A plant that stacks and loads heavy castings, engine blocks and full pallets needs a floor-mounted six-axis industrial robot arm to take over from hoists and their operators. The plant runs its robots round the clock and pays for every repair, so its own fitters must be able to work on the arm where it stands. The arm is moved between cells by a truck with forks 150 mm wide and 60 mm thick, set at 880 mm centres. It is fed from a separate control cabinet.

It is a middle-priced product: price matters, but a stopped line costs more. The maker is a machine builder with its own sand foundry and machine shop. The foundry pours no iron thicker than 60 mm, and the shop cannot finish hardened gear teeth.

| Need | Target or limit |
|---|---|
| Load, gripper included, centred on the tool axis | 400 kg at 100 mm from the tool face; 250 kg at 300 mm |
| Reach, vertical axis to wrist centre | at least 2,300 mm |
| Turn about the vertical | at least 320° |
| Speed | three main axes 80°/s; wrist 90, 90 and 140°/s |
| Repeatability | ±0.5 mm |
| Mass with stand | at most 3,100 kg |
| Floor space of the stand | within 1,500 × 1,200 mm |
| Supply | 200 V three-phase, 4 kW on average |
| Protection | IP54 for motors, gears and sockets |
| Tool face | ISO 9409-1-160-6-M10 |
| Repair | any motor changed on site without taking the arm off |
| Volume | 500 a year |

**Design reasoning**

**What 400 kg does to the joints**

The reach sets the lengths: a lower arm of 1,050 mm, and a forearm whose axis lies 200 mm above the elbow and runs 1,275 mm to the wrist centre. The shoulder stands 330 mm ahead of the vertical axis. With the lower arm 65° forward the wrist centre reaches 330 + 1,050 sin 65° + √(1,275² + 200²) = 2,570 mm.

The tool face is 260 mm from the wrist centre. With the tool pointing ahead, the load hangs 1,635 mm from the elbow and asks 400 × 9.81 × 1.635 = 6,400 Nm there. At the wrist it asks 400 × 9.81 × 0.36 = 1,410 Nm; 250 kg at 300 mm asks 1,370 Nm.

**Keeping the elbow's drive off the elbow**

A motor and reducer at the elbow are the simplest layout. The load alone then exceeds the 5,390 Nm of the reducer I can fit, and the 108 kg of drive adds 108 × 9.81 × 1.05 × sin 65° = 1,010 Nm to the shoulder.

So both drives sit at the shoulder, face to face in the turret's cheeks. The right one turns the lower arm. The left one turns a 475 mm crank, which moves the forearm through a parallel link. Crank and forearm stay parallel, so a weight behind the crank counters the forearm's weight however far the lower arm leans. The price is that J2 and J3 limit each other. The controller must keep the angle between arm and forearm from 35° to 150°, away from the link's dead points.

**Weights for one axis, springs for the other**

Each shoulder drive gives 30 Nm × 192.4 × 0.8 = 4,620 Nm rated. With the ballast, J3 holds an estimated 4,300 Nm at worst, with the forearm sloping down and the tool ahead. Empty, the ballast outweighs the arm by about 2,900 Nm, which the drive also holds.

J2 carries forearm, wrist and load, about 740 kg, at the elbow: 740 × 9.81 × 1.05 × sin 65° = 6,900 Nm, and some 1,300 Nm more for arm and link. Taking 4,100 Nm off with weights needs about 460 kg at 1 m behind the shoulder, which breaks the mass limit. Two spring cans, about 90 kg together, do it instead. Each pulls 8.1 kN at a lever of 250 mm at the forward end, 4,050 Nm for the pair. About 4,200 Nm is left for the drive there, and an estimated 4,230 Nm at the rear end, where the cans pull less.

**Ballast that the foundry can pour**

Iron over 60 mm thick is out. The crank's block is therefore cored from both sides and filled with eleven 25 mm steel plates. The two solid side weights, 144 mm thick, are cast steel.

**Wrist motors behind the elbow**

Three motors at the wrist would need no long shafts. Moving their 30 kg from 0.4 m behind the elbow to 1.275 m ahead adds 490 Nm to J3, which has about 300 Nm in hand. They stay behind the elbow and drive three concentric shafts through 36:92 spur pairs. No cable then crosses the wrist.

J4 and J5 each have a 101:1 reducer. The motors could give 1,960 Nm; the reducers limit it to 1,570. J5 needs 1,410 Nm for the load and some 60 Nm for its own end. J6 runs through mitre gears, a 40:80 spur pair and a 31:1 reducer, rated at 980 Nm. The wrist is a differential, so the controller must turn the J5 and J6 motors along with the axes before them.

The forearm is a cast aluminium tube, Ø166 with a Ø130 bore. About 7,000 Nm at its root over a section modulus of 280,000 mm³ gives 25 MPa.

**Turning all the way round**

A fixed stop post 76 mm wide would meet the turret's buffers about 27° early on each side and leave some 306°, short of the 320° asked. J1's stop is instead a lever that rocks in a slot of the base. The buffers push it over and pass half a turn either way before it lands. In a full-speed overrun its shank bends, and the lever is renewed.

J1 has a hollow reducer, 149:1 with its spur pair, good for 3,580 Nm rated and 8,950 Nm peak. The load at full reach is 400 × 2.93² = 3,400 kg m²; with the arm, about 5,000. Full speed then takes about 0.9 s.

Fifteen cables rise through the middle. Half a turn falls on a straight run of 506 mm, or 356° per metre, so they must be of the ±360°/m torsion grade and be clamped untwisted at J1's zero. A tall cable tube gives that length. Leads for J2 and J3 leave through the cheeks; the wrist's run inside the lower arm.

**Making 500 a year**

Welded arms would need fitting and straightening every time, and 500 a year pays for patterns. Turret, lower arm, crank, link, elbow and wrist castings are ductile iron; base, table and motor flanges are grey iron; the forearm and the wrist motors' gearbox are aluminium. Their walls have about 1° of draft, and their seats are machined. The stand is welded plate and a rolled ring; its four seats are milled after welding, within 0.1 mm of one plane.

Spur gears are 16MnCr5, hobbed with 0.025 mm left on each flank, case-hardened, and sent out for honing. Motors, reducers, bearings, mitre gears and seals are bought.

**Putting it together and taking it apart**

The stand and base come first, then the J1 reducer, and the table with motor and turret as one unit. Crank and lower arm are joined and hoisted between the cheeks, and the reducers go in from outside. The cans are pinned on with the arm upright, where they pull least. The upper arm is built on the bench, hung on the elbow shaft and linked; ballast and harness follow.

A J2 or J3 motor slides out with its input gear once the arm is propped, since its brake goes with it. The hood lifts off the wrist motors; the hand must be propped before one of them comes out. Each gear room has a grease nipple and an outlet.

**Check against the brief**

- **Load:** not shown yet. J4 and J5 are at up to 94% of their rating, J3 at 93%, J2 at about 92%, on estimated masses and an assumed efficiency of 0.8. Weighed parts and measured efficiency must bear that out, or ballast, springs or reducers must change. The supplier must still confirm the shoulder reducer's rating and the moments that the bearings of the J1 and wrist reducers take. Beyond the two loads asked, capacity falls quickly with distance.
- **Reach:** met, 2,570 mm against 2,300.
- **Turn:** met, 360° against 320°.
- **Speed:** to be tested. The gearing is laid out for 90, 95 and 95°/s, and 100, 100 and 160°/s at the wrist. That asks 3,050 rpm of the shoulder motors and 4,300 of the wrist's, well above the speeds at which they give rated power. Even the speeds asked take 2,570 and 3,870 rpm. The motors' torque curves must show enough there before release, or motors or ratios must change.
- **Repeatability:** to be tested.
- **Mass:** met. The budget is 2,480 kg; adding up the pieces gives nearer 2,760 kg of the 3,100 allowed, mostly because of J3's ballast.
- **Floor space:** met, 1,350 × 1,064 mm over the fork pockets, within 1,500 × 1,200.
- **Forks:** met. The pockets open 168 × 128 mm, 112 mm over their screw heads, at 884 mm centres, from 358 to 526 mm off the middle; the forks take 365 to 515 mm. A round base would bulge out between the pockets and leave a straight passage only 526 − 390 = 136 mm wide, so its sides are cast flat, 442 − 84 = 358 mm from its middle, in line with the pockets' inner walls. Its 14 mm walls keep a second moment of about 2.3 × 10⁹ mm⁴. With the loaded arm stretched out sideways, some 20,000 Nm puts 20 × 10⁶ × 358 / (2.3 × 10⁹) = 3 MPa on them, and their bending lowers the tool by less than 0.1 mm.
- **Supply:** 200 V met; 4 kW on average to be tested.
- **IP54:** to be tested on motors, gear rooms and sockets. Base, turret and hood are open, so the battery board in the base is lacquered.
- **Tool face:** met, six M10 on Ø160.
- **Motor change:** met for five motors, missed for J1. Its motor is shut in by the cable tube behind and the shoulder above, and I count on lifting the arm off. To avoid that, one cheek of the turret needs a covered opening through which the motor comes out sideways; the room to lift it off its gear, the opening's size, another way out for the J2 or J3 leads that now leave there, and the stiffening round it, which adds mass, have to be worked out. The model below still lacks this opening, and can't be released without it.
- **Volume:** the processes suit 500 a year. Price is not costed; parts, castings and labour have to be added up first.

Life round the clock isn't shown: that of reducers and bearings, and the cast forearm's fatigue, must be worked out over the plant's cycle. Two more weak spots stay open. The cables work at the top of their torsion grade; unless their maker confirms the life, J1 must be held to the 320° asked, which eases them to 316° per metre. The balancer springs are stressed close to what such wire bears for about two million full strokes, under four years at one a minute. The spring maker must confirm that, or springs and cans must grow.

design.py (build123d, millimetres) builds the pieces and their assembly, and ends with product, the parts list, where each made piece names the folder of its shop programs. Its other words: bodies: what moves as one, the first standing still; joins: how the copies of a body hold; joints: a tree, each at 0 in the pose drawn; stops: copies that meet at the end of a range; loops: pins that close a linkage; couples: gears, screws, belts and cables; followers: pushed along until they touch; springs: their two ends; cables: drawn only; order: each copy with the way it comes from, and how far; show: about six seconds of the product at work; stands: false if it is held, hung or bolted down; mounted: what a wall, door or bench holds; pushed: stays until it is moved on; yearly: how many are made in a year; spec: the ratings, loads, sizes and flows of such a product; drives: what moves each axis; tools: tool points with their payload; tolerances: datums, sizes and fits that matter, by piece. Part 1 of 5:

FILE: design.py
"""Six-axis parallel-link industrial robot, 400 kg payload, on its riser and floor plate."""
import math
from collections import namedtuple
from functools import cache

from build123d import *


# ---------------------------------------------------------------- axes and links
BASE_Z, J2_X, J2_Z = 275, 330, 1215
ARM_LENGTH, CRANK_LENGTH, FOREARM_RISE, WRIST_X, FLANGE_DROP = 1050, 475, 200, 1275, 260
LEAN, SWING = 49, 7
TABLE_Z, TURRET_Z = 590, 645
CHEEK_IN, HUB_END, CARRIER_Y, CASE_Y, FLANGE_Y, MOTOR_Y = 160, 156, 150, 225, 265, 312
LINK_Y, LINK_EYE, FORK_IN, FORK_OUT = 62, 64, (27, 97), (0, 132)
CAN_Y, LUG_RISE, TRUNNION = 275, 250, (30, 636)  # trunnion: ahead of the arm's line, and along it
WRIST_MOTOR_R, GEARBOX_X, GEARBOX_BACK, FOREARM_X, FOREARM_END = 128, -175, -285, 82, 920
SIDE_SHAFT_Y = 120  # the J6 drive's upright shaft
PITCH = {3: 0.5, 4: 0.7, 6: 1, 8: 1.25, 10: 1.5, 12: 1.75, 16: 2, 20: 2.5}
DRILL_POINT = 118
LEAD_IN = 0.8
EDGE_BREAK, SHEET_BREAK = 0.5, 0.3  # on the cut edges that a hand meets
RING_PRESS = 0.02  # a bearing's seat is this much under its outer ring, as N7 gives
GREASE_D, CLAMP_STUD = 10, 10  # grease ports and harness clamps
GREASE_WAY, MARK = 6, (3, 1.5)  # a drilled grease way; a zero mark's diameter and depth
DRAFT = 1  # of cast walls, from the parting
LARGE_DOWEL, SMALL_DOWEL = (16, 40), (10, 24)  # ISO 2338
DIAMOND_PLAY, DIAMOND_PRESS = 0.04, 0.025  # a pin that clocks a piece about its pilot has a diamond head, which takes up the error in their distance
# DIN 6885 keys, of the low form on the two tubes: width, height, length, depth in the shaft and in the hub
Key = namedtuple("Key", "width height length sunk proud")
KEY_20, KEY_35, KEY_50 = Key(6, 6, 18, 3.5, 2.8), Key(10, 6, 18, 3.7, 2.4), Key(14, 6, 20, 4, 2.1)
SLIDING_KEY, SHORT_KEY = KEY_50._replace(length=32), KEY_20._replace(length=14)
# Circlips, DIN 471 on a shaft and DIN 472 in a bore: size, groove's diameter, thickness, width at the back and at the lugs
Clip = namedtuple("Clip", "size groove thickness back lug")
CLIP_20, CLIP_35, CLIP_60 = Clip(20, 19, 1.2, 2.6, 4), Clip(35, 33, 1.5, 3.9, 5.6), Clip(60, 57, 2, 5.8, 7.4)
CLIP_42, CLIP_47, CLIP_62, CLIP_PLAY = Clip(42, 44.5, 1.75, 4.1, 5.9), Clip(47, 49.5, 1.75, 4.4, 6.4), Clip(62, 65, 2, 5.5, 7.3), 0.1

# ---------------------------------------------------------------- sketches and features
SUB = Mode.SUBTRACT
# Holes that open toward side at level. kind: drill, blind (drilled), ream, dowel (reamed blind), tap, tap through, spot (flat-bottomed), groove (d is a pair),
# recess (cored, then milled), seat (a recess with a lead-in that fits a bearing or spigot), rim (a seat that is only a ring), clip (a circlip's groove in a seat), mouth (a hole's broken edge)
Holes = namedtuple("Holes", "kind side level spots d depth")
# The cut faces that look toward side at level, whose outlines are broken
Broken = namedtuple("Broken", "side level")


def sin(degrees):
    return math.sin(math.radians(degrees))


def cos(degrees):
    return math.cos(math.radians(degrees))


def lean(depth):
    """How far a cast wall has drawn in at this distance from the parting."""
    return abs(depth) * sin(DRAFT) / cos(DRAFT)


def polar(circle, angles, centre=(0, 0)):
    return [(centre[0] + circle / 2 * cos(a), centre[1] + circle / 2 * sin(a)) for a in angles]


def bolt_ring(circle, count, start=0, centre=(0, 0)):
    return polar(circle, [start + 360 * k / count for k in range(count)], centre)


def four_ways(*spots):
    return [(su * u, sv * v) for su, sv in ((1, -1), (-1, -1), (-1, 1), (1, 1)) for u, v in spots]


def way(side):
    return Vector([(axis == side[-1]) * (-1 if side[0] == "-" else 1) for axis in "XYZ"])


def point(side, level, spot):
    """A spot on a plane square to an axis is (y, z), (x, z) or (x, y)."""
    u, v = spot
    return Vector({"X": (level, u, v), "Y": (u, level, v), "Z": (u, v, level)}[side[-1]])


def facing(side, level, spot=(0, 0)):
    """A place whose z points toward side."""
    return Location(Plane(point(side, level, spot), way("-Y" if side[-1] == "X" else "+X"), way(side)))


def plane(axis, level):
    return {"X": Plane.YZ.offset(level), "Y": Plane.XZ.offset(-level), "Z": Plane.XY.offset(level)}[axis]


def corners(points):
    """Each corner (u, v, size) as its one to three points: a size over 0 is a radius, one under 0 a chamfer."""
    out = []
    for k, p in enumerate(points):
        here, size = Vector(p[:2]), p[2] if len(p) > 2 else 0
        back, on = ((Vector(q[:2]) - here).normalized() for q in (points[k - 1], points[(k + 1) % len(points)]))
        half = math.radians(back.get_angle(on)) / 2
        if size > 0:
            leg = size / math.tan(half)
            out.append([here + back * leg, here + (back + on).normalized() * (size / math.sin(half) - size), here + on * leg])
        else:
            out.append([here - back * size, here - on * size] if size else [here])
    return out


def chain(stops):
    """A sketch through stops of one point, two (a line) or three (an arc), joined by lines."""
    edges = []
    for stop, following in zip(stops, stops[1:] + stops[:1]):
        if len(stop) > 1:
            edges.append((Edge.make_line, Edge.make_three_point_arc)[len(stop) - 2](*stop))
        if (stop[-1] - following[0]).length > 1e-6:
            edges.append(Edge.make_line(stop[-1], following[0]))
    with BuildSketch() as sketch:
        add(Face(Wire(edges)))
    return sketch.sketch


def outline(points):
    return chain(corners(points))


def belt(wheels):
    """The outline drawn taut, anticlockwise, round circles (u, v, radius); a radius under 0 is a hollow, 0 a corner."""
    normals = [math.degrees(math.atan2(b[1] - a[1], b[0] - a[0]) - math.acos((a[2] - b[2]) / math.dist(a[:2], b[:2])))
               for a, b in zip(wheels, wheels[1:] + wheels[:1])]
    stops = []
    for k, (u, v, r) in enumerate(wheels):
        turn = (normals[k] - normals[k - 1]) % 360 - 360 * (r < 0)
        stops.append([Vector(u + r * cos(a), v + r * sin(a)) for a in (normals[k - 1] + turn * f for f in ((0, 0.5, 1) if r else (0,)))])
    return chain(stops)


def box_points(u0, u1, v0, v1, radius=0):
    return [(u0, v0, radius), (u1, v0, radius), (u1, v1, radius), (u0, v1, radius)]


def rect(u0, u1, v0, v1, radius=0):
    return outline(box_points(u0, u1, v0, v1, radius))


def discs(d, *spots):
    with BuildSketch() as sketch:
        with Locations(*(spots or [(0, 0)])):
            Circle(d / 2)
    return sketch.sketch


def drafted(sketch, length):
    with BuildPart() as feature:
        extrude(sketch, abs(length), dir=(0, 0, 1), taper=DRAFT)
        if feature.part.center().Z * length < 0:
            mirror(about=Plane.XY, mode=Mode.REPLACE)
    return feature.part


def prism(axis, start, end, sketch, mode=Mode.ADD, edge=0, ends=(0, -1), wide=None):
    """Extrudes the sketch along the axis, and rounds the edges of its ends. A cast wall has the sketch's size at the level "wide", and draft from there."""
    with BuildPart() as feature:
        if wide is None:
            extrude(plane(axis, min(start, end)) * sketch, abs(end - start), dir=way(axis))
        else:
            for level in (start, end):
                if level != wide:
                    add(plane(axis, wide) * drafted(sketch, (level - wide) * plane(axis, 0).z_dir.dot(way(axis))))
        if edge:
            rims = feature.edges().group_by(Axis((0, 0, 0), way(axis) * (end - start)))
            fillet([e for k in ends for e in rims[k]], edge)
    add(feature.part, mode=mode)


def grown(points, by):
    """An anticlockwise outline of corners (u, v, radius), moved outward."""
    out = []
    for before, p, after in zip(points[-1:] + points[:-1], points, points[1:] + points[:1]):
        a, b = ((Vector(q[:2]) - Vector(o[:2])).normalized().rotate(Axis.Z, -90) for o, q in ((before, p), (p, after)))
        shift = (a + b) * (by / (1 + a.dot(b)))
        out.append((p[0] + shift.X, p[1] + shift.Y, p[2] + math.copysign(1, a.cross(b).Z) * by))
    return out


def revolved(profile):
    """A solid about z from corners (radius, height, size)."""
    with BuildPart() as feature:
        revolve(Plane.XZ * outline(profile), Axis.Z)
    return feature.part


def turned(profile, side="+Z", spots=((0, 0),), mode=Mode.ADD, level=0):
    body = revolved(profile)
    with Locations(*(facing(side, level, s) for s in spots)):
        add(body, mode=mode)


def blend(axis, sections, mode=Mode.ADD, ruled=True):
    with BuildPart() as feature:
        loft([plane(axis, level) * outline(points) for level, points in sections], ruled=ruled)
    add(feature.part, mode=mode)


def tube(bore, outside, start, end, chamfer=0):
    return [(bore / 2, start, -chamfer * bool(bore)), (outside / 2, start, -chamfer), (outside / 2, end, -chamfer), (bore / 2, end, -chamfer * bool(bore))]


def tap_drill(d):
    return {8: 6.8, 12: 10.2}.get(d, d - PITCH[d])


def hole_profile(kind, d, depth):
    if kind == "groove":
        return tube(*d, -depth, 1)
    if kind == "rim":
        return [(d[0] / 2, 1), *hole_profile("seat", d[1], depth)[1:-1], (d[0] / 2, -depth)]
    if kind == "clip":
        return tube(0, d, -depth, 0)
    r = d / 2
    if kind in ("tap", "dowel", "blind"):
        core, floor = (tap_drill(d) / 2, depth + 3 * PITCH[d]) if kind == "tap" else (r, depth)
        pilot = [(core, -depth), (core, -floor)] * (kind == "tap")
        return [(0, 1), (r, 1), (r, -depth), *pilot, (0, -floor - core / math.tan(math.radians(DRILL_POINT / 2)))]
    if kind == "mouth":
        return [(0, 1), (r + depth + 1, 1), (r - 1, -depth - 1), (0, -depth - 1)]
    if kind == "seat":
        return [(0, 1), (r + LEAD_IN, 1), (r + LEAD_IN, 0), (r, -LEAD_IN), (r, -depth), (0, -depth)]
    return tube(0, d, -depth - (kind in ("drill", "ream", "tap through")), 1)


def drill(*groups):
    for h in groups:
        turned(hole_profile(h.kind, h.d, h.depth), h.side, h.spots, SUB, h.level)


def flats(shape, side, level):
    normal, height = way(side), point(side, level, (0, 0)).dot(way(side))
    return [f for f in shape.faces().filter_by(GeomType.PLANE) if f.normal_at().dot(normal) > 0.9999 and abs(f.center().dot(normal) - height) < 1e-3]


def break_edges(part, *groups):
    chamfer([e for broken in groups for f in flats(part, *broken) for e in f.outer_wire().edges()], EDGE_BREAK)


def brush(part):
    """Breaks the cut edges on both faces of a flat piece that is too large for the tumbler."""
    chamfer(part.edges().filter_by(Plane.XY), SHEET_BREAK)


def mouths(holes):
    return holes._replace(kind="mouth", depth=EDGE_BREAK)


def both_sides(kind, level, spots, d, depth):
    return [Holes(kind, "-Y", -level, spots, d, depth), Holes(kind, "+Y", level, spots, d, depth)]


def dowel_holes(side, level, spots, dowel):
    return Holes("dowel", side, level, spots, dowel[0], dowel[1] / 2 + 1)


def clip_groove(clip, face, toward):
    """The groove of a circlip that bears on this face, and lies beyond it (toward 1) or before it (-1): diameter, from, to."""
    return (clip.groove, *sorted((face, face + toward * (clip.thickness + CLIP_PLAY))))


def zero_mark(side, level, *spots):
    """Each joint has a dot on either side; all line up with the turret square to the base, the lower arm upright, the forearm level and the tool down."""
    return Holes("blind", side, level, list(spots), *MARK)


def grease_port(side, level, spot, length):
    """The thread for a nipple or plug, and the way behind it."""
    return [Holes("tap", side, level, [spot], GREASE_D, 12), Holes("blind", side, level, [spot], GREASE_WAY, length)]


def eased(rows, count):
    """Rows at even steps along their first size, on curves that never overshoot."""
    rates = [[(v - u) / (b[0] - a[0]) for u, v in zip(a, b)] for a, b in zip(rows, rows[1:])]
    slopes = [rates[0], *([2 * p * q / (p + q) if p * q > 0 else 0 for p, q in zip(a, b)] for a, b in zip(rates, rates[1:])), rates[-1]]
    out = []
    for i in range(count):
        s = rows[0][0] + (rows[-1][0] - rows[0][0]) * i / (count - 1)
        k = min(sum(r[0] <= s for r in rows), len(rows) - 1) - 1
        h = rows[k + 1][0] - rows[k][0]
        t = (s - rows[k][0]) / h
        out.append([(1 + 2 * t) * (1 - t) ** 2 * a + t * (1 - t) ** 2 * h * p + t * t * (3 - 2 * t) * b + t * t * (t - 1) * h * q
                    for a, b, p, q in zip(rows[k], rows[k + 1], slopes[k], slopes[k + 1])])
    return out


# ---------------------------------------------------------------- stand
PLATE_L, PLATE_W, PLATE_T = 1350, 950, 25
RISER_D, RISER_WALL, RISER_PORT = 785, 12, 600
# Once the stand is welded, a seat is milled into the top plate for each foot, all four within 0.1 of one plane, and only then are their holes made.
RISER_T, RISER_SEAT_Z, RISER_FLAT, RISER_SEAT = 30, 27, 0.1, (192, 424, 142, 440, 12)
ANCHORS = Holes("drill", "+Z", PLATE_T, four_ways((625, 437)) + [(0, -437), (0, 437), (625, 0), (-625, 0)], 22, PLATE_T)
LEVELLERS = Holes("tap through", "+Z", PLATE_T, [(390, -430), (555, 160), (555, 370), (-555, 370)], 20, PLATE_T)
RIB_ANGLE = 35
FOOT_SPOTS = four_ways(*polar(880, (RIB_ANGLE - 6.5, RIB_ANGLE + 6.5)))
RISER_TAPS = Holes("tap through", "+Z", RISER_SEAT_Z, FOOT_SPOTS, 20, RISER_SEAT_Z)
FOOT_DOWEL_SPOTS = four_ways((275, 325))[1::2]
RISER_DOWELS = Holes("ream", "+Z", RISER_SEAT_Z, FOOT_DOWEL_SPOTS, LARGE_DOWEL[0], RISER_SEAT_Z)
RISER_Y = 425
RISER_OUTLINE = [(560, -335), (560, 335), (430, RISER_Y), (-430, RISER_Y), (-560, 335), (-560, -335), (-430, -RISER_Y), (430, -RISER_Y)]
PLATE_EDGES, RISER_EDGES = ([Broken("-Z", 0), Broken("+Z", top)] for top in (PLATE_T, RISER_T))
RISER_RUN_OUT = 6  # the break on a seat's open edge ends this far from its walls


def floor_plate_blank():
    return rect(-PLATE_L / 2, PLATE_L / 2, -PLATE_W / 2, PLATE_W / 2, 5)


@cache
def make_floor_plate():
    with BuildPart() as part:
        prism("Z", 0, PLATE_T, floor_plate_blank())
        break_edges(part, *PLATE_EDGES)
        drill(ANCHORS, LEVELLERS)
    return part.part


RISER_H = BASE_Z - PLATE_T - RISER_SEAT_Z


@cache
def make_riser_tube():
    with BuildPart() as part:
        turned(tube(RISER_D - 2 * RISER_WALL, RISER_D, 0, RISER_H))
    return part.part


def riser_plate_blank():
    with BuildSketch() as sketch:
        add(outline([(*p, 10) for p in RISER_OUTLINE]))
        Circle(RISER_PORT / 2, mode=SUB)
    return sketch.sketch


@cache
def make_riser_plate():
    with BuildPart() as part:
        prism("Z", 0, RISER_T, riser_plate_blank())
        for sx, sy in four_ways((1, 1)):
            prism("Z", RISER_SEAT_Z, RISER_T, outline([(sx * x, sy * y, r) for x, y, r in box_points(*RISER_SEAT)]), SUB)
        break_edges(part, *RISER_EDGES)
        for sx, sy in four_ways((1, 1)):
            prism("X", sx * (RISER_SEAT[0] + RISER_RUN_OUT), sx * (RISER_SEAT[1] - RISER_RUN_OUT), outline(bolt_ring(2 * EDGE_BREAK, 4, 0, (sy * RISER_Y, RISER_SEAT_Z))), SUB)
        drill(RISER_TAPS, RISER_DOWELS)
    return part.part


# ---------------------------------------------------------------- base, fork pockets, connector panel
BASE_R, BASE_H, BASE_WALL, BASE_BOX_X, BASE_BOX_Y, FOOT_H, J1_SEAT_Z = 390, 325, 14, 420, 167, 45, 265
BASE_FRONT, BASE_SHOULDER, BASE_RING_R, BASE_DECK, BASE_SHELF, BASE_PARTING = 452, 255, 368, 28, 250, 6
POCKET_L, POCKET_W, POCKET_H, POCKET_WALL, POCKET_R, POCKET_AT, POCKET_PLATE_T = 190, 180, 140, 6, 12, (288, 442), 20
POCKET_BOLTS = [(-42, -52), (42, -52)]
BASE_FLAT_Y = POCKET_AT[1] - POCKET_W / 2 + POCKET_WALL  # the base's sides are flat, in line with the pockets' inner walls, so that the forks pass
PANEL_W, PANEL_H, PANEL_T, PANEL_Z = 300, 220, 4, 148
PANEL_SPOTS = [(y, z) for y in (-138, 0, 138) for z in (-98, 98)]
J1_CASE_SPOTS = bolt_ring(490, 16, 11.25)
BASE_WELL = Holes("recess", "+Z", BASE_H, [(0, 0)], 524, BASE_H - J1_SEAT_Z)
BASE_SEAT = Holes("seat", "+Z", J1_SEAT_Z, [(0, 0)], 460, 36)
BASE_SPOT_FACES = Holes("spot", "+Z", FOOT_H, FOOT_SPOTS, 40, 2)
BASE_FOOT_HOLES = Holes("drill", "+Z", FOOT_H, FOOT_SPOTS, 22, FOOT_H)
BASE_POCKET_TAPS = Holes("tap through", "+Z", FOOT_H, four_ways(*((POCKET_AT[0] + u, POCKET_AT[1] + v) for u, v in POCKET_BOLTS)), 16, FOOT_H)
BASE_CASE_TAPS = Holes("tap through", "+Z", J1_SEAT_Z, J1_CASE_SPOTS, 16, 36)
BASE_PANEL_TAPS = Holes("tap through", "-X", -BASE_BOX_X, [(y, PANEL_Z + z) for y, z in PANEL_SPOTS], 6, BASE_WALL + 2)
BASE_STOP_TAPS = Holes("tap through", "+Z", BASE_H, bolt_ring(672, 12, 15), 16, BASE_DECK)  # clear of the table, for the user's stops, which narrow J1's range and meet the turret's buffers
# J1's own stop is a lever that rocks in a slot of the base's front box. The turret's buffers push it over, and pass half a turn either way by a degree before it lands on the slot's end.
# Its shank bends there at about 115 kN, half of what slot and pin bear: a buffer and 45 of bending take the 6.2 kJ of a full-speed overrun, and the lever is then renewed.
DOG_X, DOG_Z, DOG_T, DOG_W, DOG_SHANK, DOG_SWING, DOG_PLAY, DOG_COLLAR_Z = 374, 55, 40, 76, 245, 26, 2, 210
DOG_HEAD_T, DOG_FACE_Y, DOG_FACE_Z = 50, 141, (345, 405)  # at either end of its swing the head's face stands upright: how far beside the pivot, and how high over it
DOG_PIN, DOG_PIN_X, DOG_PRESS, DOG_RIB = (25, 100), 350, 0.035, (349, 12, 100)  # the rib carries the pin's inner end: its back, bottom and top
DOG_PIVOT = Holes("ream", "+X", BASE_FRONT - 1, [(0, DOG_Z)], DOG_PIN[0], BASE_FRONT - 1 - DOG_RIB[0])
DOG_BORE = Holes("bore", "+Z", DOG_T, [(0, 0)], DOG_PIN[0] + 0.2, DOG_T + 1)
DOG_SHIM = (DOG_PIN[0], 35, DOG_PLAY - 0.2)  # a pack on each side of the lever takes up the cast gap
J1_SCALE_AT = -20
BASE_MARK = zero_mark("+Z", BASE_H, *polar(640, [J1_SCALE_AT]))
BASE_DOWELS = dowel_holes("-Z", 0, FOOT_DOWEL_SPOTS, LARGE_DOWEL)
BASE_PLUG_TAP = Holes("tap through", "-Y", lean(282) - BASE_FLAT_Y, [(0, 282)], GREASE_D, BASE_WALL + 2)
BASE_CLAMP_TAP, BASE_POST_D = Holes("tap", "-Z", 96, [(-120, 225)], CLAMP_STUD, 20), 32  # a post under the reducer's seat carries the harness clamp
BASE_EARTH_TAP = Holes("tap", "-Z", J1_SEAT_Z - BASE_SEAT.depth, [(-238, 98)], 8, 17)
BASE_BOND_TAP = Holes("tap through", "+X", BASE_FRONT - 2, [(132, 148)], 8, BASE_WALL + 2)  # for the cell's bonding strap
BASE_HOLES = [BASE_CLAMP_TAP, BASE_EARTH_TAP, BASE_STOP_TAPS, BASE_WELL, BASE_SEAT, BASE_SPOT_FACES, BASE_FOOT_HOLES, BASE_POCKET_TAPS, BASE_CASE_TAPS, BASE_PANEL_TAPS,
              DOG_PIVOT, BASE_MARK, BASE_DOWELS, BASE_PLUG_TAP, BASE_BOND_TAP]


def base_flats(y):
    """Cuts both sides of the base, or of the room in it, to flats this far from its middle at the foot, with draft from there."""
    for sign in (-1, 1):
        prism("Z", -2, BASE_H + 2, rect(-300, 300, sign * (y - lean(BASE_H + 4)), sign * 450), SUB, wide=BASE_H + 2)


@cache
def base_casting():
    skirt, deck, shoulder = BASE_PARTING, BASE_H - BASE_DECK, BASE_R - lean(BASE_SHOULDER)
    foot = [(200, 250), (300, 150), (416, 150), (416, 315, 30), (372, 420, 15), (200, 420, 15)]
    with BuildPart() as part:
        turned([(0, skirt), (BASE_R, skirt), (shoulder, BASE_SHOULDER, 10), (BASE_RING_R + 1.2, BASE_SHOULDER + 4, 6), (BASE_RING_R, BASE_H, 10), (0, BASE_H)])
        prism("Z", skirt, BASE_SHELF, rect(250, BASE_FRONT, -BASE_BOX_Y, BASE_BOX_Y, 16), edge=8, ends=[-1], wide=skirt)
        prism("Z", skirt, 285, rect(-BASE_BOX_X - 8, -250, -BASE_BOX_Y, BASE_BOX_Y, 16), edge=8, ends=[-1], wide=skirt)
        prism("X", -BASE_BOX_X - 10, -BASE_BOX_X, rect(-200, 200, 0, BASE_H), SUB)
        base_flats(BASE_FLAT_Y)
        for sx, sy in four_ways((1, 1)):
            prism("Z", 0, FOOT_H, outline([(sx * p[0], sy * p[1], *p[2:]) for p in foot]), wide=skirt)
        with BuildPart(mode=Mode.PRIVATE) as rib:
            blend("Z", [(30, box_points(360, 478, -13, 13, 5)), (245, box_points(360, 462, -9, 9, 5))])
            fillet(rib.edges().group_by(Axis.Z)[-1], 4)
        with Locations(*(Rot(0, 0, a) for a in (RIB_ANGLE, -RIB_ANGLE, 180 + RIB_ANGLE, 180 - RIB_ANGLE))):
            add(rib.part)
        with BuildPart(mode=Mode.PRIVATE) as room:
            turned([(0, -1), (BASE_R - BASE_WALL, -1), (shoulder - BASE_WALL, BASE_SHOULDER - 16, 8), (BASE_RING_R - BASE_WALL + 1, BASE_SHOULDER - 8, 8), (BASE_RING_R - BASE_WALL, deck, 6),
                    (281, deck, 12), (279, J1_SEAT_Z - 36, 8), (0, J1_SEAT_Z - 36)])
            base_flats(BASE_FLAT_Y - BASE_WALL)
        add(room.part, mode=SUB)
        prism("Z", -1, BASE_SHELF - 22, rect(300, BASE_FRONT - BASE_WALL, 18 - BASE_BOX_Y, BASE_BOX_Y - 18, 10), SUB, wide=-1)
        prism("Z", -1, 268, rect(BASE_WALL - BASE_BOX_X - 3, -300, 18 - BASE_BOX_Y, BASE_BOX_Y - 18, 10), SUB, wide=-1)
        prism("X", -BASE_BOX_X - 1, -380, rect(-126, 126, PANEL_Z - 86, PANEL_Z + 86, 15), SUB)
        prism("Z", BASE_CLAMP_TAP.level, BASE_EARTH_TAP.level + 1, discs(BASE_POST_D, *BASE_CLAMP_TAP.spots), wide=BASE_EARTH_TAP.level + 1)
        # the stop lever's rib, boss and collar, and the slot whose ends lean as it does
        prism("X", DOG_RIB[0], DOG_X - DOG_PLAY, rect(15 - BASE_BOX_Y, BASE_BOX_Y - 15, *DOG_RIB[1:]))
        prism("X", DOG_X + DOG_T + DOG_PLAY, BASE_FRONT - 10, discs(70, *DOG_PIVOT.spots))
        prism("Z", DOG_COLLAR_Z, BASE_SHELF, rect(345, BASE_FRONT - 14, 15 - BASE_BOX_Y, BASE_BOX_Y - 15))
        end = [(((z - DOG_Z) * sin(DOG_SWING) + DOG_W / 2) / cos(DOG_SWING), z) for z in (DOG_COLLAR_Z - 1, BASE_SHOULDER + 10)]
        prism("X", DOG_X - DOG_PLAY - 1, DOG_X + DOG_T + DOG_PLAY + 1, outline(end + [(-y, z) for y, z in end[::-1]]), SUB)
    return part.part


@cache
def make_base():
    with BuildPart() as part:
        add(base_casting())
        drill(*BASE_HOLES)
    return part.part


def mirrored(half):
    return outline(half + [(-u, *rest) for u, *rest in half[::-1]])


DOG_NECK, DOG_TIP = (tuple(Vector(-DOG_FACE_Y, z).rotate(Axis.Z, -DOG_SWING))[:2] for z in DOG_FACE_Z)


def stop_dog_blank():
    return mirrored([(DOG_W / 2, -DOG_W / 2, 30), (DOG_W / 2, DOG_SHANK, 200), (*DOG_NECK, 10), (*DOG_TIP, 4)])


def dog_head_blank():
    return mirrored([(*DOG_NECK, 4), (*DOG_TIP, 4)])


def make_stop_dog():
    with BuildPart() as part:
        prism("Z", 0, DOG_T, stop_dog_blank())
        brush(part)
        drill(DOG_BORE)
    return part.part


def make_dog_head():
    with BuildPart() as part:
        prism("Z", 0, DOG_HEAD_T, dog_head_blank())
    return part.part


POCKET_FLOOR_HOLES = Holes("drill", "-Z", 0, POCKET_BOLTS, 17.5, POCKET_WALL)
POCKET_ROOF_HOLES = Holes("drill", "+Z", POCKET_H, POCKET_BOLTS, 25, POCKET_WALL)


@cache
def make_fork_pocket():
    with BuildPart() as part:
        prism("X", -POCKET_L / 2, POCKET_L / 2, rect(-POCKET_W / 2, POCKET_W / 2, 0, POCKET_H, POCKET_R))
        prism("X", -POCKET_L, POCKET_L, rect(POCKET_WALL - POCKET_W / 2, POCKET_W / 2 - POCKET_WALL, POCKET_WALL, POCKET_H - POCKET_WALL, POCKET_R - POCKET_WALL), SUB)
        drill(POCKET_FLOOR_HOLES, POCKET_ROOF_HOLES)
    return part.part


def pocket_plate_blank():
    with BuildSketch() as sketch:
        add(rect(-80, 80, -90, 72, 8))
        add(discs(18, *POCKET_BOLTS), mode=SUB)
    return sketch.sketch


@cache
def make_pocket_plate():
    with BuildPart() as part:
        prism("Z", 0, POCKET_PLATE_T, pocket_plate_blank())
    return part.part


SOCKETS, SOCKET_CUT, SOCKET_BOLTS = [(-52, 58 * k) for k in (-1, 0, 1)], (108, 35), four_ways((65, 16))  # size 24B bulkhead housings, four M4 on 130 x 32
BATTERY_AT, BATTERY_BOLTS, BATTERY_LEAD = (78, 0), [(0, -56), (0, 56)], 12
BOARD_AT, BOARD_W, BOARD_H, BOARD_T, BOARD_BOLTS, STANDOFF = (76, 0), 80, 80, 1.6, four_ways((35, 35)), 12
PANEL_TAPS = Holes("tap through", "+Z", PANEL_T, [(c[0] + u, c[1] + v) for c in SOCKETS for u, v in SOCKET_BOLTS] + [(BATTERY_AT[0] + u, BATTERY_AT[1] + v) for u, v in BATTERY_BOLTS], 4, PANEL_T)
PANEL_STANDOFFS = Holes("drill", "+Z", PANEL_T, [(BOARD_AT[0] + u, BOARD_AT[1] + v) for u, v in BOARD_BOLTS], 4.2, PANEL_T)


def panel_blank():
    with BuildSketch() as sketch:
        RectangleRounded(PANEL_W, PANEL_H, 8)
        with Locations(*SOCKETS):
            RectangleRounded(*SOCKET_CUT, 2, mode=SUB)
        add(discs(6.6, *PANEL_SPOTS), mode=SUB)
        add(discs(BATTERY_LEAD, BATTERY_AT), mode=SUB)
    return sketch.sketch


@cache
def make_connector_panel():
    with BuildPart() as part:
        prism("Z", 0, PANEL_T, panel_blank())
        drill(PANEL_TAPS, PANEL_STANDOFFS)
    return part.part


BOARD_HOLE, BATTERY_PLUG, ENCODER_OUTLET = 3.2, (0, -30), (-30, 0)


@cache
def make_battery_board():
    with BuildPart() as part:
        prism("Z", 0, BOARD_T, rect(-BOARD_W / 2, BOARD_W / 2, -BOARD_H / 2, BOARD_H / 2))
        prism("Z", 0, BOARD_T, discs(BOARD_HOLE, *BOARD_BOLTS), SUB)
    return part.part


# ---------------------------------------------------------------- spur gears
# profile: the turned blank; teeth run from z0 to z1; keyway: (width, reach from the axis, from, to)
Gear = namedtuple("Gear", "module teeth z0 z1 profile keyway")
PRESSURE_ANGLE, BACKLASH, PRESS, HEAVY_PRESS, SLIP = 20, 0.08, 0.03, 0.1, 0.04  # the backlash comes off each gear
# Hardened, the flanks are power-honed to ISO 1328 quality 6 and Ra 0.4, for 16 m/s. The hob leaves this much on each, and a gear finisher takes it off, as the shop has no such machine
HONING_STOCK = 0.025


def flank(module, teeth, radius, backlash=BACKLASH):
    """Half the angle that an involute tooth fills at this radius, in radians."""
    pitch = module * teeth / 2
    involute = lambda a: math.tan(a) - a
    return (math.pi * module / 2 - backlash) / 2 / pitch + involute(math.radians(PRESSURE_ANGLE)) - involute(math.acos(min(pitch * cos(PRESSURE_ANGLE) / radius, 1)))


def toothed(module, teeth):
    pitch = module * teeth / 2
    side = [(r, math.degrees(flank(module, teeth, r))) for r in (pitch - 1.25 * module, pitch - 0.1 * module, pitch + module)]
    return chain([[Vector(r, 0).rotate(Axis.Z, 360 * k / teeth + hand * a) for r, a in side[::-hand]] for k in range(teeth) for hand in (-1, 1)])


def cut_gear(gear):
    root = gear.module * (gear.teeth / 2 - 1.25)
    turned([(min(r, root - 0.2), *rest) for r, *rest in gear.profile])
    with BuildSketch(mode=Mode.PRIVATE) as rim:
        add(toothed(gear.module, gear.teeth))
        Circle(root - 1, mode=SUB)
    prism("Z", gear.z0, gear.z1, rim.sketch)
    if gear.keyway:
        width, reach, start, end = gear.keyway
        prism("Z", start - 1, end + 1, rect(0, reach, -width / 2, width / 2), SUB)


def tip(module, teeth):
    return module * (teeth + 2) / 2


def pinion(module, teeth, bore, hub, length, face, keyway):
    r, start = tip(module, teeth), length - face
    return Gear(module, teeth, start, length, [(bore / 2, 0, -0.5), (hub / 2, 0, -0.5), (hub / 2, start), (r, start), (r, length), (bore / 2, length, -0.5)], (*keyway, 0, length))


def shaft_wheel(shaft, key, nose, nose_l, hub, bearing, bearing_l, length):
    """A wrist wheel, z from its front face backward; the next shaft's rear bearing floats in its hub."""
    r, bore, z1, floor = tip(WRIST_MODULE, WHEEL_TEETH), (shaft - PRESS) / 2, nose_l + WHEEL_FACE, length - bearing_l - FLOAT
    rear = [(bearing / 2, length, -0.5), (bearing / 2, floor), (bore, floor)] if bearing else [(bore, length, -0.5)]
    return Gear(WRIST_MODULE, WHEEL_TEETH, nose_l, z1, [(bore, 0, -0.5), (nose / 2, 0), (nose / 2, nose_l), (r, nose_l), (r, z1), (hub / 2, z1), (hub / 2, length, -0.5), *rear],
                (key.width, shaft / 2 + key.proud, 0, length))


J1_MODULE, J1_TEETH, J1_PINION_TEETH = 2.5, 96, 24
J1_MOTOR_X = J1_MODULE * (J1_TEETH + J1_PINION_TEETH) / 2
WRIST_MODULE, WHEEL_TEETH, PINION_TEETH, WHEEL_FACE = 2, 92, 36, 14
SIDE_TEETH, FLANGE_TEETH = 40, 80
MAIN_SHAFT, MAIN_KEY, WRIST_SHAFT, WRIST_KEY = 35, (10, 20.8), 24, (8, 15.3)  # DIN 6885 keyways: width, reach
J4_D, J5_D, J6_D, SHAFT_CHAMFER = 50, 35, 20, 0.3
CENTRE_PILOT, CENTRE_SEAT = 190, 125 - RING_PRESS
FLOAT = 2  # room before a floating bearing: the lengths add up to 1.2 at worst, and the warm forearm draws the shafts on by 0.5
CENTRE_WHEEL = Gear(J1_MODULE, J1_TEETH, 0, 25, [(CENTRE_PILOT / 2, 0, -0.5), (tip(J1_MODULE, J1_TEETH), 0), (tip(J1_MODULE, J1_TEETH), 25), (98, 25, -0.5), (98, 16), (CENTRE_SEAT / 2, 16, -0.5), (CENTRE_SEAT / 2, 3), (CENTRE_PILOT / 2, 3)], None)
CENTRE_WHEEL_HOLES = Holes("drill", "+Z", 16, bolt_ring(160, 6), 9, 13)
J1_PINION = pinion(J1_MODULE, J1_PINION_TEETH, MAIN_SHAFT, 53, 71, 28, MAIN_KEY)
J4_PINION, J5_PINION, J6_PINION = (pinion(WRIST_MODULE, PINION_TEETH, WRIST_SHAFT, 46, length, 16, WRIST_KEY) for length in (88, 62, 32))
PINION_SCREW_Z = 8
J4_WHEEL = shaft_wheel(J4_D, KEY_50, 60, 9, 76, 55, 10, 33)
J5_WHEEL = shaft_wheel(J5_D, KEY_35, 39, 2, 56, 37, 9, 30)
J6_WHEEL = shaft_wheel(J6_D, KEY_20, 25, 2, 40, 0, 0, 20)
FLANGE_WHEEL = Gear(WRIST_MODULE, FLANGE_TEETH, 6, 20, [((J6_D - PRESS) / 2, 0, -0.5), (20, 0, -0.5), (20, 6), (tip(WRIST_MODULE, FLANGE_TEETH), 6), (tip(WRIST_MODULE, FLANGE_TEETH), 20), ((J6_D - PRESS) / 2, 20, -0.5)], (KEY_20.width, J6_D / 2 + KEY_20.proud, 0, 20))
SIDE_PINION = Gear(WRIST_MODULE, SIDE_TEETH, -155, -140, [(J6_D / 2, -155, -0.5), (tip(WRIST_MODULE, SIDE_TEETH), -155), (tip(WRIST_MODULE, SIDE_TEETH), -140), (J6_D / 2, -140, -0.5)], (KEY_20.width, J6_D / 2 + KEY_20.proud, -155, -140))


def pinion_screw(gear):
    return Holes("tap through", "+X", gear.profile[1][0], [(0, PINION_SCREW_Z)], 6, gear.profile[1][0] - gear.keyway[1])


def keyways(d, places):
    """Closed keyways on the +x side of a shaft along z; a place is a key and the z of its middle."""
    for key, z in places:
        with BuildSketch(mode=Mode.PRIVATE) as slot:
            with Locations((0, z)):
                SlotOverall(key.length, key.width, rotation=90)
        prism("X", d / 2 - key.sunk, d, slot.sketch, SUB)


@cache
def make_centre_wheel():
    with BuildPart() as part:
        cut_gear(CENTRE_WHEEL)
        drill(CENTRE_WHEEL_HOLES)
    return part.part


def motor_pinion(gear):
    with BuildPart() as part:
        cut_gear(gear)
        drill(pinion_screw(gear))
    return part.part


def plain_gear(gear):
    with BuildPart() as part:
        cut_gear(gear)
    return part.part


def make_j1_pinion():
    return motor_pinion(J1_PINION)


def make_j4_pinion():
    return motor_pinion(J4_PINION)


def make_j5_pinion():
    return motor_pinion(J5_PINION)


def make_j6_pinion():
    return motor_pinion(J6_PINION)


def make_j4_wheel():
    return plain_gear(J4_WHEEL)


def make_j5_wheel():
    return plain_gear(J5_WHEEL)


def make_j6_wheel():
    return plain_gear(J6_WHEEL)


def make_flange_wheel():
    return plain_gear(FLANGE_WHEEL)


def make_side_pinion():
    return plain_gear(SIDE_PINION)


# ---------------------------------------------------------------- J1 table and cable tube
TABLE_R, TABLE_TOP, TABLE_WEB, TABLE_PAD, TABLE_RIM, TABLE_PARTING = 312, TURRET_Z - TABLE_Z, 47, 82, 14, 34
MAIN_FLANGE, MAIN_PILOT, MAIN_CIRCLE, MAIN_GROOVE = 174, 114.3, 200, (124, 132)
TURRET_SPOTS = bolt_ring(574, 24, 7.5)
# The six screws that the turret overhangs go in from below, while table and turret are on the bench
LOWER_SPOTS = TURRET_SPOTS[1:4] + TURRET_SPOTS[-4:-1]
UPPER_SPOTS = [s for s in TURRET_SPOTS if s not in LOWER_SPOTS]
J1_GREASE_ANGLE = 135
TURRET_DOWEL_AT, J1_DOWEL_AT, J1_GREASE_AT = polar(574, [90]), polar(350, [240]), polar(350, [J1_GREASE_ANGLE])
J1_CARRIER_SPOTS = polar(350, [g + a for g in (62, 180, 298) for a in (-18, -6, 6, 18)])
J1_MOTOR_AT = [(J1_MOTOR_X, 0)]
TABLE_CARRIER_SEAT = Holes("seat", "-Z", -4, [(0, 0)], 400, 4)
TABLE_TURRET_SEAT = Holes("rim", "+Z", TABLE_TOP, [(0, 0)], (496, 520), 7)
TABLE_TUBE_SPOT = Holes("recess", "+Z", TABLE_WEB, [(0, 0)], 112, 1)
TABLE_TUBE_SEAT = Holes("seat", "+Z", TABLE_WEB - 1, [(0, 0)], 100, 15)
TABLE_MOTOR_SEAT = Holes("seat", "+Z", TABLE_PAD, J1_MOTOR_AT, MAIN_PILOT, 6)
TABLE_GROOVE = Holes("groove", "+Z", TABLE_PAD, J1_MOTOR_AT, MAIN_GROOVE, 2.3)
TABLE_SPOT_FACES = Holes("spot", "+Z", TABLE_WEB, J1_CARRIER_SPOTS, 28, 2)
TABLE_CARRIER_HOLES = Holes("drill", "+Z", TABLE_WEB, J1_CARRIER_SPOTS, 17.5, TABLE_WEB)
TABLE_TURRET_TAPS = Holes("tap through", "+Z", TABLE_TOP, UPPER_SPOTS, 16, TABLE_TOP - TABLE_RIM)
TABLE_LOWER_SPOTS = Holes("spot", "-Z", TABLE_RIM, LOWER_SPOTS, 26, 17)
TABLE_LOWER_HOLES = Holes("drill", "+Z", TABLE_TOP, LOWER_SPOTS, 17.5, TABLE_TOP - TABLE_RIM)
TABLE_DOWELS = [dowel_holes("+Z", TABLE_TOP, TURRET_DOWEL_AT, LARGE_DOWEL), dowel_holes("-Z", 0, J1_DOWEL_AT, LARGE_DOWEL)]
TABLE_MOTOR_TAPS = Holes("tap", "+Z", TABLE_PAD, bolt_ring(MAIN_CIRCLE, 4, 45, J1_MOTOR_AT[0]), 12, 23)
# Grease goes down through the reducer's carrier, comes up through its gears and the centre wheel, and leaves beside the cable tube
TABLE_INLET = grease_port("+Z", TABLE_WEB, J1_GREASE_AT[0], TABLE_WEB)
TABLE_OUTLET = Holes("tap through", "+Z", TABLE_WEB, polar(200, [235]), GREASE_D, 15)
TABLE_HOLES = [*TABLE_INLET, TABLE_OUTLET, TABLE_CARRIER_SEAT, TABLE_TURRET_SEAT, TABLE_TUBE_SPOT, TABLE_TUBE_SEAT, TABLE_MOTOR_SEAT, TABLE_GROOVE, TABLE_SPOT_FACES, TABLE_CARRIER_HOLES,
               TABLE_TURRET_TAPS, TABLE_LOWER_SPOTS, TABLE_LOWER_HOLES, TABLE_MOTOR_TAPS, *TABLE_DOWELS]


@cache
def table_casting():
    end_r = TABLE_R - lean(TABLE_TOP - TABLE_PARTING)
    with BuildPart() as part:
        turned([(0, 32), (127, 32, 4), (128, -4), (214, -4), (215, 27, 8), (249, 27, 8), (250, TABLE_RIM, 3), (end_r, TABLE_RIM, 4), (TABLE_R, TABLE_PARTING), (end_r, TABLE_TOP), (250, TABLE_TOP), (249.5, TABLE_WEB), (0, TABLE_WEB)])
        prism("Z", TABLE_PARTING, TABLE_PAD, rect(J1_MOTOR_X - 89, J1_MOTOR_X + 89, -89, 89, 28), wide=TABLE_PARTING)
        turned([(0, -5), (39, -5), (38, TABLE_PARTING), (51, 48), (52, TABLE_PAD + 1), (0, TABLE_PAD + 1)], spots=J1_MOTOR_AT, mode=SUB)
    return part.part


@cache
def make_table():
    with BuildPart() as part:
        add(table_casting())
        drill(*TABLE_HOLES)
    return part.part


# A lip seal in the reducer's input runs on the tube, under the centre wheel's bearing, and closes the floor of J1's grease room.
J1_SEAL, J1_SEAL_Z = (98, 120, 12), 580
# The tube stands up behind the J1 motor, and holds the harness bush as high as the crank allows.
CABLE_TUBE_TOP = 280
# The tube is pressed into the table only. The pinion's force stands still on the bearing's inner ring, so that ring slides on; the outer one is tight in the wheel
CABLE_TUBE = [(45, -205, -1.5), (J1_SEAL[0] / 2, -205, -1.5), (J1_SEAL[0] / 2, 2), (50 - SLIP / 2, 5), (50 - SLIP / 2, 27), (50 + HEAVY_PRESS / 2, 30), (50 + HEAVY_PRESS / 2, 46), (54, 46),
              (54, 52), (55, 53), (55, CABLE_TUBE_TOP, -1), (45, CABLE_TUBE_TOP, -1.5)]


def turned_piece(profile, *holes):
    with BuildPart() as part:
        turned(profile)
        drill(*holes)
    return part.part


def make_cable_tube():
    return turned_piece(CABLE_TUBE)


# ---------------------------------------------------------------- turret
SHOULDER = (J2_X, J2_Z - TURRET_Z)
LUG = (J2_X, SHOULDER[1] + LUG_RISE)
FOOT_R, FOOT_T, TURRET_SPIGOT, NECK_R, CHEEK_OUT, CHEEK_BOSS, LEDGE_Z, LUG_FACE, LUG_FLOOR = 306, 30, (519.95, 6), 265, 250, 262, 460, 245, 215
SHOULDER_CIRCLE, REDUCER_SPIGOT = 345, 324
GATE_PAD = -235  # the melt enters by a pad inside the neck
J1_BUFFER_AT, J1_BUFFER_Y, J1_BRACKET_X, J1_BRACKET_FLOOR, J2_BUFFER_X = (-358, 75), 75, -406, 47, 550
HARNESS_PORT, PORT_COVER, PORT_COVER_T = (100, 290), (112, 104), 3
PORT_COVER_SPOTS = four_ways((46, 42))
TURRET_COVER_TAPS = both_sides("tap through", CHEEK_OUT, [(HARNESS_PORT[0] + u, HARNESS_PORT[1] + v) for u, v in PORT_COVER_SPOTS], 6, 20)
TURRET_WELLS = both_sides("recess", CHEEK_BOSS, [SHOULDER], 372, CHEEK_BOSS - CASE_Y)
TURRET_SEATS = both_sides("seat", CASE_Y, [SHOULDER], REDUCER_SPIGOT, CASE_Y - CHEEK_IN + 1)
TURRET_LUG_FACES = both_sides("spot", LUG_FACE + 3, [LUG], 72, 3)
TURRET_LUG_BORES = both_sides("bore", LUG_FACE, [LUG], 30, LUG_FACE - LUG_FLOOR + 1)
TURRET_CASE_TAPS = both_sides("tap", CASE_Y, bolt_ring(SHOULDER_CIRCLE, 24, 0, SHOULDER), 12, 33)
TURRET_BRACKET_SPOTS = [(x, z) for x in (256, 360) for z in (228, 340)]
TURRET_BRACKET_FACES = both_sides("spot", CHEEK_OUT + 8, TURRET_BRACKET_SPOTS, 26, 9)
TURRET_BRACKET_TAPS = both_sides("tap through", CHEEK_OUT - 1, TURRET_BRACKET_SPOTS, 12, 31)
TURRET_FOOT_HOLES = Holes("drill", "-Z", 0, UPPER_SPOTS, 17.5, FOOT_T)
TURRET_FOOT_TAPS = Holes("tap through", "-Z", 0, LOWER_SPOTS, 16, FOOT_T)
TURRET_DOWEL = dowel_holes("-Z", 0, TURRET_DOWEL_AT, LARGE_DOWEL)
TURRET_MARKS = zero_mark("+Z", 782.5, (J2_X, -168), (J2_X, 168))
TURRET_BUFFER_TAPS = both_sides("tap through", J1_BUFFER_Y, [J1_BUFFER_AT], 16, 18)
TURRET_STOP_TAPS = Holes("tap", "+Z", LEDGE_Z, [(J2_BUFFER_X, -50), (J2_BUFFER_X, 50)], 8, 22)
TURRET_CLAMP_TAP = Holes("tap", "-X", 243, [(20, 348)], CLAMP_STUD, 18)  # behind the cross member, over the J1 motor
TURRET_EYE_TAPS = Holes("tap through", "-Y", -CHEEK_OUT, [(25, 355), (100, 355)], 8, 20)  # two eyes over the harness port take the user's leads

CHEEK_HOLLOW, CHEEK_HOLLOW_DEPTH = [(175, 90), (330, 90), (330, 200, 20), (245, 205, 30), (175, 250, 8)], 6
TURRET_MOUTHS = [mouths(h) for h in (*TURRET_WELLS, *TURRET_BRACKET_TAPS)]
TURRET_HOLES = [*TURRET_WELLS, *TURRET_SEATS, *TURRET_LUG_FACES, *TURRET_LUG_BORES, *TURRET_CASE_TAPS, *TURRET_BRACKET_FACES, *TURRET_BRACKET_TAPS, TURRET_FOOT_HOLES, TURRET_FOOT_TAPS,
                *TURRET_BUFFER_TAPS, TURRET_STOP_TAPS, *TURRET_COVER_TAPS, TURRET_DOWEL, TURRET_MARKS, TURRET_CLAMP_TAP, TURRET_EYE_TAPS, *TURRET_MOUTHS]
# The side outline where it is fullest, and on the cheeks' outer faces; then the same for the room inside
TURRET_SIDE = [(-30, 105, 10), (342, 105, 25), (574, 445, 50), (572, 605, 70), (440, 782, 170), (240, 782, 150), (160, 690, 20), (18, 690, 15), (10, 430, 200), (-40, 290, 100)]
TURRET_FACE = [(-22, 113, 10), (305, 113, 25), (505, 440, 50), (512, 600, 70), (420, 760, 170), (250, 770, 150), (164, 682, 20), (26, 682, 15), (18, 430, 200), (-32, 290, 100)]
ROOM_SIDE = [(-10, 125, 5), (330, 125, 15), (554, 452, 40), (552, 598, 50), (430, 762, 150), (250, 762, 130), (170, 670, 20), (38, 670, 8), (30, 430, 200), (-20, 290, 100)]
ROOM_FACE = [(-4, 131, 5), (298, 131, 15), (494, 450, 40), (498, 596, 50), (410, 745, 150), (256, 752, 130), (172, 664, 20), (44, 664, 8), (36, 430, 200), (-14, 290, 100)]


@cache
def turret_casting():
    spigot, spigot_h = TURRET_SPIGOT
    with BuildPart(mode=Mode.PRIVATE) as neck:
        turned([(0, -spigot_h), (spigot / 2, -spigot_h, -LEAD_IN), (spigot / 2, 0), (FOOT_R, 0), (FOOT_R, FOOT_T, 4), (NECK_R, FOOT_T, 8), (NECK_R, 150), (246, 290), (0, 290)])
        for y in (-300, 300):
            prism("Y", 0, y, outline([(-340, 162), (-169, 169, 63), (-83, 220, 63), (-30, 306), (-340, 306)]), SUB, wide=y)
    with BuildPart() as part:
        blend("Y", [(-CHEEK_OUT, TURRET_FACE), (-203, TURRET_SIDE), (0, grown(TURRET_SIDE, lean(203))), (203, TURRET_SIDE), (CHEEK_OUT, TURRET_FACE)])
        add(neck.part)
        for side in ("-Y", "+Y"):
            turned([(0, 200), (226, 200), (225, 222), (196, CHEEK_OUT + 4), (0, CHEEK_OUT + 4)], side, [(J2_X + 8, SHOULDER[1] - 32)])
        blend("Y", [(-230, ROOM_FACE), (-190, ROOM_SIDE), (0, grown(ROOM_SIDE, lean(190))), (190, ROOM_SIDE), (230, ROOM_FACE)], SUB)
        turned([(0, -10), (NECK_R - 12, -10), (NECK_R - 14, 148), (230, 300), (0, 300)], mode=SUB)
        prism("Y", -CHEEK_IN, CHEEK_IN, outline([(-300, 125), (-100, 125), (-100, 150), (200, 150), (200, LEDGE_Z), (700, LEDGE_Z), (700, 900), (-300, 900)]), SUB)
        prism("Y", -100, 100, rect(150, 257, 150, 400), SUB)
        prism("Y", -26, 26, rect(9 - NECK_R, GATE_PAD, -spigot_h, 20))
        # cross member: the front pocket's box, and the ledge for the J2 buffer
        prism("Y", -148, 148, outline([(257, 110), (335, 110), (520, 383), (257, 383, 20)]))
        prism("Y", -CHEEK_IN + 5, CHEEK_IN - 5, outline([(524, LEDGE_Z - 20), (560, LEDGE_Z - 20), (566, LEDGE_Z), (524, LEDGE_Z)]))
        prism("X", TURRET_CLAMP_TAP.level, 262, discs(28, *TURRET_CLAMP_TAP.spots))
        prism("X", 270, 600, rect(-134, 134, 56, 369, 34), SUB, wide=600)
        for sign, side in ((-1, "-Y"), (1, "+Y")):
            turned([(0, CHEEK_IN), (205, CHEEK_IN, 4), (208, 200), (207, CHEEK_OUT - 6), (202, CHEEK_BOSS), (0, CHEEK_BOSS)], side, [SHOULDER])
            prism("Y", sign * 176, sign * (LUG_FACE + 3), outline([(J2_X - 59, 760), (J2_X + 59, 760), (J2_X + 49, 861, 18), (J2_X - 49, 861, 18)]), edge=6, wide=sign * 176)
            prism("Y", sign * 170, sign * LUG_FLOOR, rect(J2_X - 33, J2_X + 33, 785, 847, 10), SUB, wide=sign * 170)
            prism("Y", sign * 180, sign * 270, discs(68, HARNESS_PORT), SUB, wide=sign * 270)
            prism("Y", sign * (CHEEK_OUT - CHEEK_HOLLOW_DEPTH), sign * CHEEK_OUT, outline(CHEEK_HOLLOW), SUB, wide=sign * CHEEK_OUT)
        # bracket for the J1 buffers; its floor takes their blow to the neck, and has wells for two of the foot's screws
        with BuildPart(mode=Mode.PRIVATE) as bracket:
            prism("Y", -J1_BUFFER_Y, J1_BUFFER_Y, rect(J1_BRACKET_X, -245, FOOT_T - 5, 123, 6), wide=0)
            prism("Z", J1_BRACKET_FLOOR, 130, rect(J1_BRACKET_X + 24, -200, 18 - J1_BUFFER_Y, J1_BUFFER_Y - 18, 6), SUB)
            prism("Z", 0, 130, discs(32, *TURRET_SPOTS[11:13]), SUB)
            prism("Z", 0, 130, discs(2 * NECK_R - 16), SUB)
        add(bracket.part)
    return part.part


@cache
def make_turret():
    with BuildPart() as part:
        add(turret_casting())
        drill(*TURRET_HOLES)
    return part.part


def port_cover_blank():
    with BuildSketch() as sketch:
        RectangleRounded(*PORT_COVER, 8)
        Circle(30, mode=SUB)
        add(discs(6.6, *PORT_COVER_SPOTS), mode=SUB)
    return sketch.sketch


@cache
def make_port_cover():
    with BuildPart() as part:
        prism("Z", 0, PORT_COVER_T, port_cover_blank())
    return part.part


MOTOR_FLANGE_D, MOTOR_FLANGE_T, MOTOR_FLANGE_H = 400, 35, MOTOR_Y - FLANGE_Y
FLANGE_ROOM = 24  # the grease room's cast depth; the reducer's seat ends short of it, and of the screws' counterbores
FLANGE_SEAT = Holes("rim", "-Z", 0, [(0, 0)], (REDUCER_SPIGOT - 24, REDUCER_SPIGOT), 21)
FLANGE_MOTOR_SEAT = Holes("seat", "+Z", MOTOR_FLANGE_H, [(0, 0)], MAIN_PILOT, MOTOR_FLANGE_H - 23)
FLANGE_GROOVE = Holes("groove", "+Z", MOTOR_FLANGE_H, [(0, 0)], MAIN_GROOVE, 2.3)
FLANGE_SPOTS = Holes("spot", "+Z", MOTOR_FLANGE_T, bolt_ring(SHOULDER_CIRCLE, 24), 20, 12)
FLANGE_BOLT_HOLES = Holes("drill", "+Z", MOTOR_FLANGE_T, FLANGE_SPOTS.spots, 13.5, MOTOR_FLANGE_T)
FLANGE_MOTOR_TAPS = Holes("tap through", "+Z", MOTOR_FLANGE_H, bolt_ring(MAIN_CIRCLE, 4, 45), 12, MOTOR_FLANGE_H - FLANGE_ROOM)
FLANGE_GREASE_TAPS = Holes("tap through", "+Z", MOTOR_FLANGE_H, bolt_ring(250, 2, 115), GREASE_D, MOTOR_FLANGE_H - FLANGE_ROOM)
FLANGE_MOUTHS, FLANGE_EDGE = mouths(FLANGE_SPOTS), Broken("-Z", 0)
FLANGE_HOLES = [FLANGE_SEAT, FLANGE_MOTOR_SEAT, FLANGE_GROOVE, FLANGE_SPOTS, FLANGE_MOUTHS, FLANGE_BOLT_HOLES, FLANGE_MOTOR_TAPS, FLANGE_GREASE_TAPS]


@cache
def motor_flange_casting():
    with BuildPart() as part:
        turned([(0, FLANGE_ROOM), (REDUCER_SPIGOT / 2 - 4, FLANGE_ROOM, 4), (REDUCER_SPIGOT / 2 - 3, 0), (MOTOR_FLANGE_D / 2 - 0.5, 0), (MOTOR_FLANGE_D / 2, FLANGE_ROOM), (MOTOR_FLANGE_D / 2 - 1, MOTOR_FLANGE_T, 8),
                (153, MOTOR_FLANGE_T, 5), (143, MOTOR_FLANGE_H), (0, MOTOR_FLANGE_H)])
    return part.part


@cache
def make_motor_flange():
    with BuildPart() as part:
        add(motor_flange_casting())
        break_edges(part, FLANGE_EDGE)
        drill(*FLANGE_HOLES)
    return part.part


# ---------------------------------------------------------------- lower arm: z along it from J2, x ahead
HUB_R, HUB_FLOOR, HUB_INNER_END, EAR_R, EAR_IN, EAR_OUT, TRUNNION_Y = 176, -116, 112, 105, 150, 205, (82, 156)
CARRIER_D, CARRIER_CIRCLE = 300, 250  # the output of a size 550 reducer; its twelve M16 grip 24 kN m
CARRIER_SPOTS, CARRIER_DOWEL_AT, CARRIER_WAY_AT, OUTLET_Y = bolt_ring(CARRIER_CIRCLE, 12, 15), [(-CARRIER_CIRCLE / 2, 0)], [(CARRIER_D / 2 - 16, 0)], 133
ELBOW_AT, TRUNNION_GREASE_Y = [(0, ARM_LENGTH)], 120
# The crank's buffer: its place on the crank, its height, and how far the forearm has turned from the arm's line when it meets the arm's striker
CRANK_TOP, BUFFER_AT, BUFFER_H, WIDEST_ANGLE = 160, (-550, -60), 38, 145.5
# A striker on the arm's front lands flat on the turret's buffer at this forward lean, a degree past J2's range, and has 5 degrees to press it in by half.
STRIKER_LEAN, STRIKER_Y = 66, 78
# The hub's rim is as thin as the arm's walls, and the rear striker is cored out from inside, so that both freeze with those walls.
HUB_WALL, STRIKER_HOLLOW, STRIKER_HOLLOW_Y = 14, [(-76, 650), (-143, 587, 10), (-76, 502)], (-66, -16)
# along, back, front, right, left
ARM_ROWS = [(40, -128, 152, -135, 108), (320, -110, 140, -135, 110), (480, -104, 135, -138, 136), (660, -100, 129, -148, 148), (760, -100, 123, -154, 154), (880, -102, 113, -198, 198), (1040, -99, 100, -199, 199)]
ARM_ROOM = [(100, -108, 134, -112, 76), (320, -96, 126, -121, 94), (480, -90, 121, -124, 121), (660, -86, 115, -134, 134), (760, -86, 109, -139, 139), (940, -88, 94, -146, 146)]
ARM_CARRIER_SEAT = Holes("seat", "-Y", -HUB_END, [(0, 0)], CARRIER_D, HUB_END - CARRIER_Y)
ARM_BEARING_SEAT = Holes("seat", "+Y", HUB_INNER_END, [(0, 0)], 200, 22)  # the crank's bearing floats in it, 2 clear of the floor: the reducers alone place arm and crank sideways
ARM_ELBOW_SEATS = both_sides("seat", EAR_OUT, ELBOW_AT, 125 - RING_PRESS, 42)
ARM_SEAL_SEATS = both_sides("seat", EAR_OUT - 42, ELBOW_AT, 110, 14)
ARM_BUSH_SEATS = both_sides("seat", TRUNNION_Y[1], [TRUNNION], 70, TRUNNION_Y[1] - TRUNNION_Y[0] + 1)
ARM_CARRIER_TAPS = Holes("tap through", "-Y", -CARRIER_Y, CARRIER_SPOTS, 16, 38)
ARM_CAP_TAPS = both_sides("tap", EAR_OUT, bolt_ring(170, 4, 90 - LEAN, ELBOW_AT[0]), 6, 14)
ARM_BRACKET_TAPS = both_sides("tap through", 200, [(x, z) for x in (-42, 66) for z in (872, 904)] + [(12, 880)], 10, 62) + both_sides("tap through", 140, [(20, 300), (20, 380)], 10, 50)
ARM_CLAMP_TAP = Holes("tap", "-X", 92, [(-28, 740)], CLAMP_STUD, 18)  # it faces the window in the arm's back
HUB_CLAMP_TAP = Holes("tap", "+Y", -100, [(0, 62)], CLAMP_STUD, 18)  # it faces the crank's bearing
ARM_MARK = zero_mark("+Z", HUB_R - lean(146), (0, -146))
# A nipple on the arm's front feeds each trunnion
TRUNNION_PORTS = [grease_port("+X", 128, (y, TRUNNION[1]), 128 - TRUNNION[0] - 33) for y in (-TRUNNION_GREASE_Y, TRUNNION_GREASE_Y)]


def hub_holes(side, sign, radius):
    """A link's dowel on its reducer, and the way by which grease that has passed the reducer leaves at the hub's rim."""
    rim = radius - CARRIER_WAY_AT[0][0] + GREASE_WAY / 2
    return [*grease_port("+X", radius, (sign * OUTLET_Y, 0), rim), Holes("blind", side, sign * CARRIER_Y, CARRIER_WAY_AT, GREASE_WAY, CARRIER_Y - OUTLET_Y + GREASE_WAY / 2),
            dowel_holes(side, sign * CARRIER_Y, CARRIER_DOWEL_AT, LARGE_DOWEL)]
